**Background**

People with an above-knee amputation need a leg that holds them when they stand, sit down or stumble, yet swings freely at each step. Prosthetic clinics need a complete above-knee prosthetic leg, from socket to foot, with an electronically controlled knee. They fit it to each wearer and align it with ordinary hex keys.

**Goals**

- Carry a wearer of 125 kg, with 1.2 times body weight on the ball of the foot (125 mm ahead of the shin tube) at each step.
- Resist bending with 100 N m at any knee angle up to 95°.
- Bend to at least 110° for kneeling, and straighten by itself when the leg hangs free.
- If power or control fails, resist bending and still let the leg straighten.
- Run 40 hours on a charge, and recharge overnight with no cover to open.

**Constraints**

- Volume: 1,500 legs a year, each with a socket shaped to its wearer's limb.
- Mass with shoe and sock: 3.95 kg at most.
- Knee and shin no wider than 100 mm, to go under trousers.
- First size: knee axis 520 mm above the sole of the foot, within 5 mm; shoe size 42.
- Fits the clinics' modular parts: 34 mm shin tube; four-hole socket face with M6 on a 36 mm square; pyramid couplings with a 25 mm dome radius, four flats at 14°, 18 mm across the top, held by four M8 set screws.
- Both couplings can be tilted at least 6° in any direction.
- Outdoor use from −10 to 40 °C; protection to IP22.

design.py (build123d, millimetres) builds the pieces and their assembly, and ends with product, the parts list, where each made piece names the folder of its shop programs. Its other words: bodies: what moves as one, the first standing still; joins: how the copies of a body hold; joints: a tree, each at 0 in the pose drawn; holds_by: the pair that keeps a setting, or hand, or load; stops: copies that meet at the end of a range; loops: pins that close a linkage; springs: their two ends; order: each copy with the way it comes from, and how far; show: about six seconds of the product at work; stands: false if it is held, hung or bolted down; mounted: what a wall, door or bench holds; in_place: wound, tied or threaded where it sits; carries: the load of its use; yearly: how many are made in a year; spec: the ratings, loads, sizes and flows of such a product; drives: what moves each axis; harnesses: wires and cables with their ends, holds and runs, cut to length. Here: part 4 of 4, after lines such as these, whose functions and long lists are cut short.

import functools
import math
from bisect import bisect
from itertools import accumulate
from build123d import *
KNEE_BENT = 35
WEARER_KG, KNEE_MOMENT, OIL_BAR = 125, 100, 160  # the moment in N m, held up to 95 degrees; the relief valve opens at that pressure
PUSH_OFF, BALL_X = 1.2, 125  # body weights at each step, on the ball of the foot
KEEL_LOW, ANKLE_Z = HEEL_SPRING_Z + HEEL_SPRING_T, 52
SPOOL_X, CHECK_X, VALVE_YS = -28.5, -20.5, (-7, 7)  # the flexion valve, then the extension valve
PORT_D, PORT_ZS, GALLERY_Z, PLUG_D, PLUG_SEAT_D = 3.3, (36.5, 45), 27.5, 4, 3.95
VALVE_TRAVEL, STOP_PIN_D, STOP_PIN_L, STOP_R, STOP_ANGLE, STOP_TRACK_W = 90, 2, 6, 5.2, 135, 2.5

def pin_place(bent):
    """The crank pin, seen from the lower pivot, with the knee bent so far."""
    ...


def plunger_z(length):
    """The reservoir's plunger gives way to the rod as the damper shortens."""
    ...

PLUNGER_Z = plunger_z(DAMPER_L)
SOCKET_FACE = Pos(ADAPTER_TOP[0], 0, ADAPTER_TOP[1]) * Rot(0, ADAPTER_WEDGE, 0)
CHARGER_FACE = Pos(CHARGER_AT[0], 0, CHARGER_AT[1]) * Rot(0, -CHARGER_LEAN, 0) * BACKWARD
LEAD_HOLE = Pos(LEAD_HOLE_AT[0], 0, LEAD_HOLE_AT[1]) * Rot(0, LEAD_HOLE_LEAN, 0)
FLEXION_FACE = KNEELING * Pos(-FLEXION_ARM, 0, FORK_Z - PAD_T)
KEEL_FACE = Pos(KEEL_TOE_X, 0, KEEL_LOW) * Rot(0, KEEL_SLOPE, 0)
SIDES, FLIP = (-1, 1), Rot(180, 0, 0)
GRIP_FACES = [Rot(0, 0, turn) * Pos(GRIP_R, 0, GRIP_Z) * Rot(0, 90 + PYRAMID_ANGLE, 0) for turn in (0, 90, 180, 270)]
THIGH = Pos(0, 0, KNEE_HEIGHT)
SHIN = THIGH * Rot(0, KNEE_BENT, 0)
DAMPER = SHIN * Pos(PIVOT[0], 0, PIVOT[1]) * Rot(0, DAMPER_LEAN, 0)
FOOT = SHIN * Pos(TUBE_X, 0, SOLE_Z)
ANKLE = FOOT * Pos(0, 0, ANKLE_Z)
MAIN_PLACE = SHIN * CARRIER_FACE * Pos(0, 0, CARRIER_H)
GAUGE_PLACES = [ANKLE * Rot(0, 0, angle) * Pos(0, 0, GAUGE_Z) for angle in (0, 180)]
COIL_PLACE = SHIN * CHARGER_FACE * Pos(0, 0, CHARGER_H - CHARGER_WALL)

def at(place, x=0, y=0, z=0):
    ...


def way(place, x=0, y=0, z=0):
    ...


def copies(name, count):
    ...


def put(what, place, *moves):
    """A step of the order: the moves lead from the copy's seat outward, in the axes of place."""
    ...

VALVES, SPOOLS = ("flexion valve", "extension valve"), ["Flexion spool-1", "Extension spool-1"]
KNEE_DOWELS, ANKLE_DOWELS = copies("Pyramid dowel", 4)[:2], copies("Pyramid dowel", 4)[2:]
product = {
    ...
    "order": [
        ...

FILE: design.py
        {"group": "controller", "steps": [
            {"put": ["Board carrier-1"]}, *[put(what, MAIN_PLACE, (0, 0, 15)) for what in ("Vibrator-1", "Main board-1", "Board cover-1", copies("Board screw", 4))]]},
        {"group": "charger", "steps": [{"put": ["Charging coil-1"]}, *[put(what, COIL_PLACE, (0, 0, 10)) for what in ("Charger magnet-1", "Charger cover-1")]]},
        {"group": "sensor cap", "steps": [{"put": ["Axle cap-2"]}, put("Angle board-1", SHIN, (0, -10, 0))]},
        {"group": "head", "steps": [
            {"put": ["Knee head-1"]}, put(KNEE_DOWELS, THIGH, (0, 0, 15)), put("Pyramid-1", THIGH, (0, 0, 15)), put(copies("Pyramid bolt", 4), THIGH, (0, 0, -60))]},
        {"group": "pylon", "steps": [
            {"put": ["Tube receiver-1"]}, *[put(copy, place, (-5, 0, 0), (0, 0, -40)) for copy, place in zip(copies("Load sensor", 2), GAUGE_PLACES)],
            *[put(what, SHIN, (0, 0, 50)) for what in ("Load board-1", copies("Load board screw", 2), "Tube-1")]]},
        {"group": "foot", "steps": [
            {"put": ["Ankle block-1"]}, put(ANKLE_DOWELS, SHIN, (0, 0, 15)), put("Pyramid-2", SHIN, (0, 0, 15)),
            *[put(what, SHIN, (0, 0, -60)) for what in (copies("Ankle bolt", 4), "Keel spring-1")], put(copies("Keel bolt", 2), FOOT * KEEL_FACE, (0, 0, -40)),
            *[put(what, SHIN, (0, 0, -60)) for what in ("Heel wedge-1", "Heel spring-1", copies("Foot screw", 2))], put(copies("Foot nut", 2), SHIN, (0, 0, 20)),
            put("Foot body-1", SHIN, (0, 0, -80))]},  # it is stretched on with a shoehorn, toe first
        {"group": "socket", "steps": [
            {"put": ["Socket adapter-1"]}, *[put(what, SOCKET_FACE, (0, 0, 310)) for what in ("Socket-1", "Socket anchor-1", copies("Anchor screw", 4))],
            put("Suction valve-1", THIGH, (0, 40, 0))]},
        {"put": ["Frame-1"]},
        *[put([f"Bearing cup-{n}", f"Bearing needles-{n}"], SHIN, (0, 20 * side, 0)) for n, side in zip((1, 2), SIDES)],
        put("Extension pad-1", SHIN, (0, 0, 10), (-20, 0, 40)),
        put("Flexion pad-1", SHIN * FLEXION_FACE, (0, 0, 60)),
        put("Cable clip-1", SHIN, (-10, -25, 0), (0, 0, 160)),
        put("Cell pad-1", SHIN, (0, 25, 0), (0, 0, 180)),
        put("Cell-1", SHIN, (0, 25, 0), (0, 0, 180)),
        put("Cell case-1", SHIN, (0, 25, 0), (0, 0, 180)),
        put("@controller", SHIN, (-1.2, 0, -15), (-33, 0, 0), (0, 0, 165)),
        put("Coil grommet-1", SHIN * CHARGER_FACE, (0, 0, 10)),
        put("@charger", SHIN * CHARGER_FACE, (0, 0, 25)),
        put(copies("Charger screw", 2), SHIN * CHARGER_FACE, (0, 0, 25)),
        put("Ear grommet-1", SHIN, (0, 10, 0)),
        put("@sensor cap", SHIN, (0, 15, 0)),
        put(copies("Cap screw", 4)[2:], SHIN, (0, 15, 0)),
        put("Floor grommet-1", SHIN * LEAD_HOLE, (0, 0, -65)),
        put("@pylon", SHIN, (0, 0, -60)),
        put(copies("Clamp screw", 2), SHIN, (0, -50, 0)),
        put("@damper", SHIN, (0, 0, 100), (-20, 0, 150)),
        *[put(f"{name}-{n}", SHIN, (0, 30 * side, 0)) for name in ("Pivot stub", "Stub cap") for n, side in zip((1, 2), SIDES)],
        put("@head", SHIN, (-20, 0, 70)),
        put(copies("Thrust washer", 2), SHIN, (-60, 0, 0)),
        {"group": "axle", "steps": [{"put": ["Knee axle-1"]}, *[put(what, THIGH, (0, 10, 0)) for what in ("Magnet holder-1", "Axle magnet-1")]]},
        put("@axle", THIGH, (0, -80, 0)),
        put("Axle screw-1", THIGH, (-60, 0, 0)),  # only now do the pyramid's bolts get their torque, which closes the bore on the axle
        put("Crank pin-1", THIGH, (0, 60, 0)),
        put("Pin clip-1", THIGH, (0, -40, 0)),
        put("Axle cap-1", SHIN, (0, -15, 0)),
        put(copies("Cap screw", 2), SHIN, (0, -15, 0)),
        put(["Knee cap-1", "Flexion stop-1"], SHIN, (0, 0, 30)),
        put("Sock-1", SHIN, (0, 0, -100)),  # the wearer pulls it over the fitted foot
        put("@foot", SHIN, (0, 0, -40)),
        *[put(f"Alignment screw-{n + 5}", ANKLE * face, (0, 0, 25)) for n, face in enumerate(GRIP_FACES)],
        put("@socket", THIGH, (0, 0, 40)),
        *[put(f"Alignment screw-{n + 1}", face, (0, 0, 25)) for n, face in enumerate(GRIP_FACES)],
        put("Socket liner-1", THIGH, (0, 0, 270)),
        {"put": ["Trainer-1"], "in_place": "tied"},  # pulled on, then laced
    ],
    "show": [{"move": {"socket alignment.tilt": 0, "knee": bent - KNEE_BENT, "reservoir": plunger_z(math.hypot(*pin_place(bent))) - PLUNGER_Z, VALVES[0]: flexion, VALVES[1]: extension}, "seconds": seconds}
             for bent, flexion, extension, seconds in (
                 (57, 30, 0, 0.5),  # the heel rises in swing
                 (0, 50, 45, 0.8),  # the shin swings through and is braked
                 (15, 82, 45, 0.5),  # stance: the knee yields a little and holds
                 (0, 90, 30, 0.5),
                 (0, 0, 0, 0.2),  # toe load releases the swing
                 (57, 30, 0, 0.7),
                 (0, 50, 45, 0.8),
                 (110, 76, 0, 1.5),  # sitting down against the oil
                 (KNEE_BENT, 0, 0, 1))],
    "stands": False,
    "mounted": ["Socket-1"],  # on the wearer's thigh
    "carries": [{"on": ["Keel spring-1"], "newtons": round(WEARER_KG * 9.81), "way": way(SHIN, z=1)}],  # the wearer standing; in a step the load rolls from heel spring to keel
    "spec": {
        "grams": 3950,
        "volts": 3.7, "run_hours": 40, "ip": 22,
        "loads": [{"joint": "knee", "newton_metres": KNEE_MOMENT}, *[{"in": copy, "bar": OIL_BAR} for copy in ("Cylinder liner-1", "Barrel-1")],
                  {"on": "Keel spring-1", "newtons": round(PUSH_OFF * WEARER_KG * 9.81), "way": way(SHIN, z=1), "at": at(FOOT, BALL_X, 0, KEEL_LOW)}],
        # Oil leaves each side of the piston through its own valve into the reservoir, and comes back past a check ball.
        "flows": [{"of": "hydraulic oil", "bar": OIL_BAR, "in": at(DAMPER, -16, y, z), "out": at(DAMPER, -12, y, GALLERY_Z), "open": {name: 0}, "shut": {name: VALVE_TRAVEL}, "bore": 2}
                  for name, y, z in zip(VALVES, VALVE_YS, PORT_ZS)],
    },
}
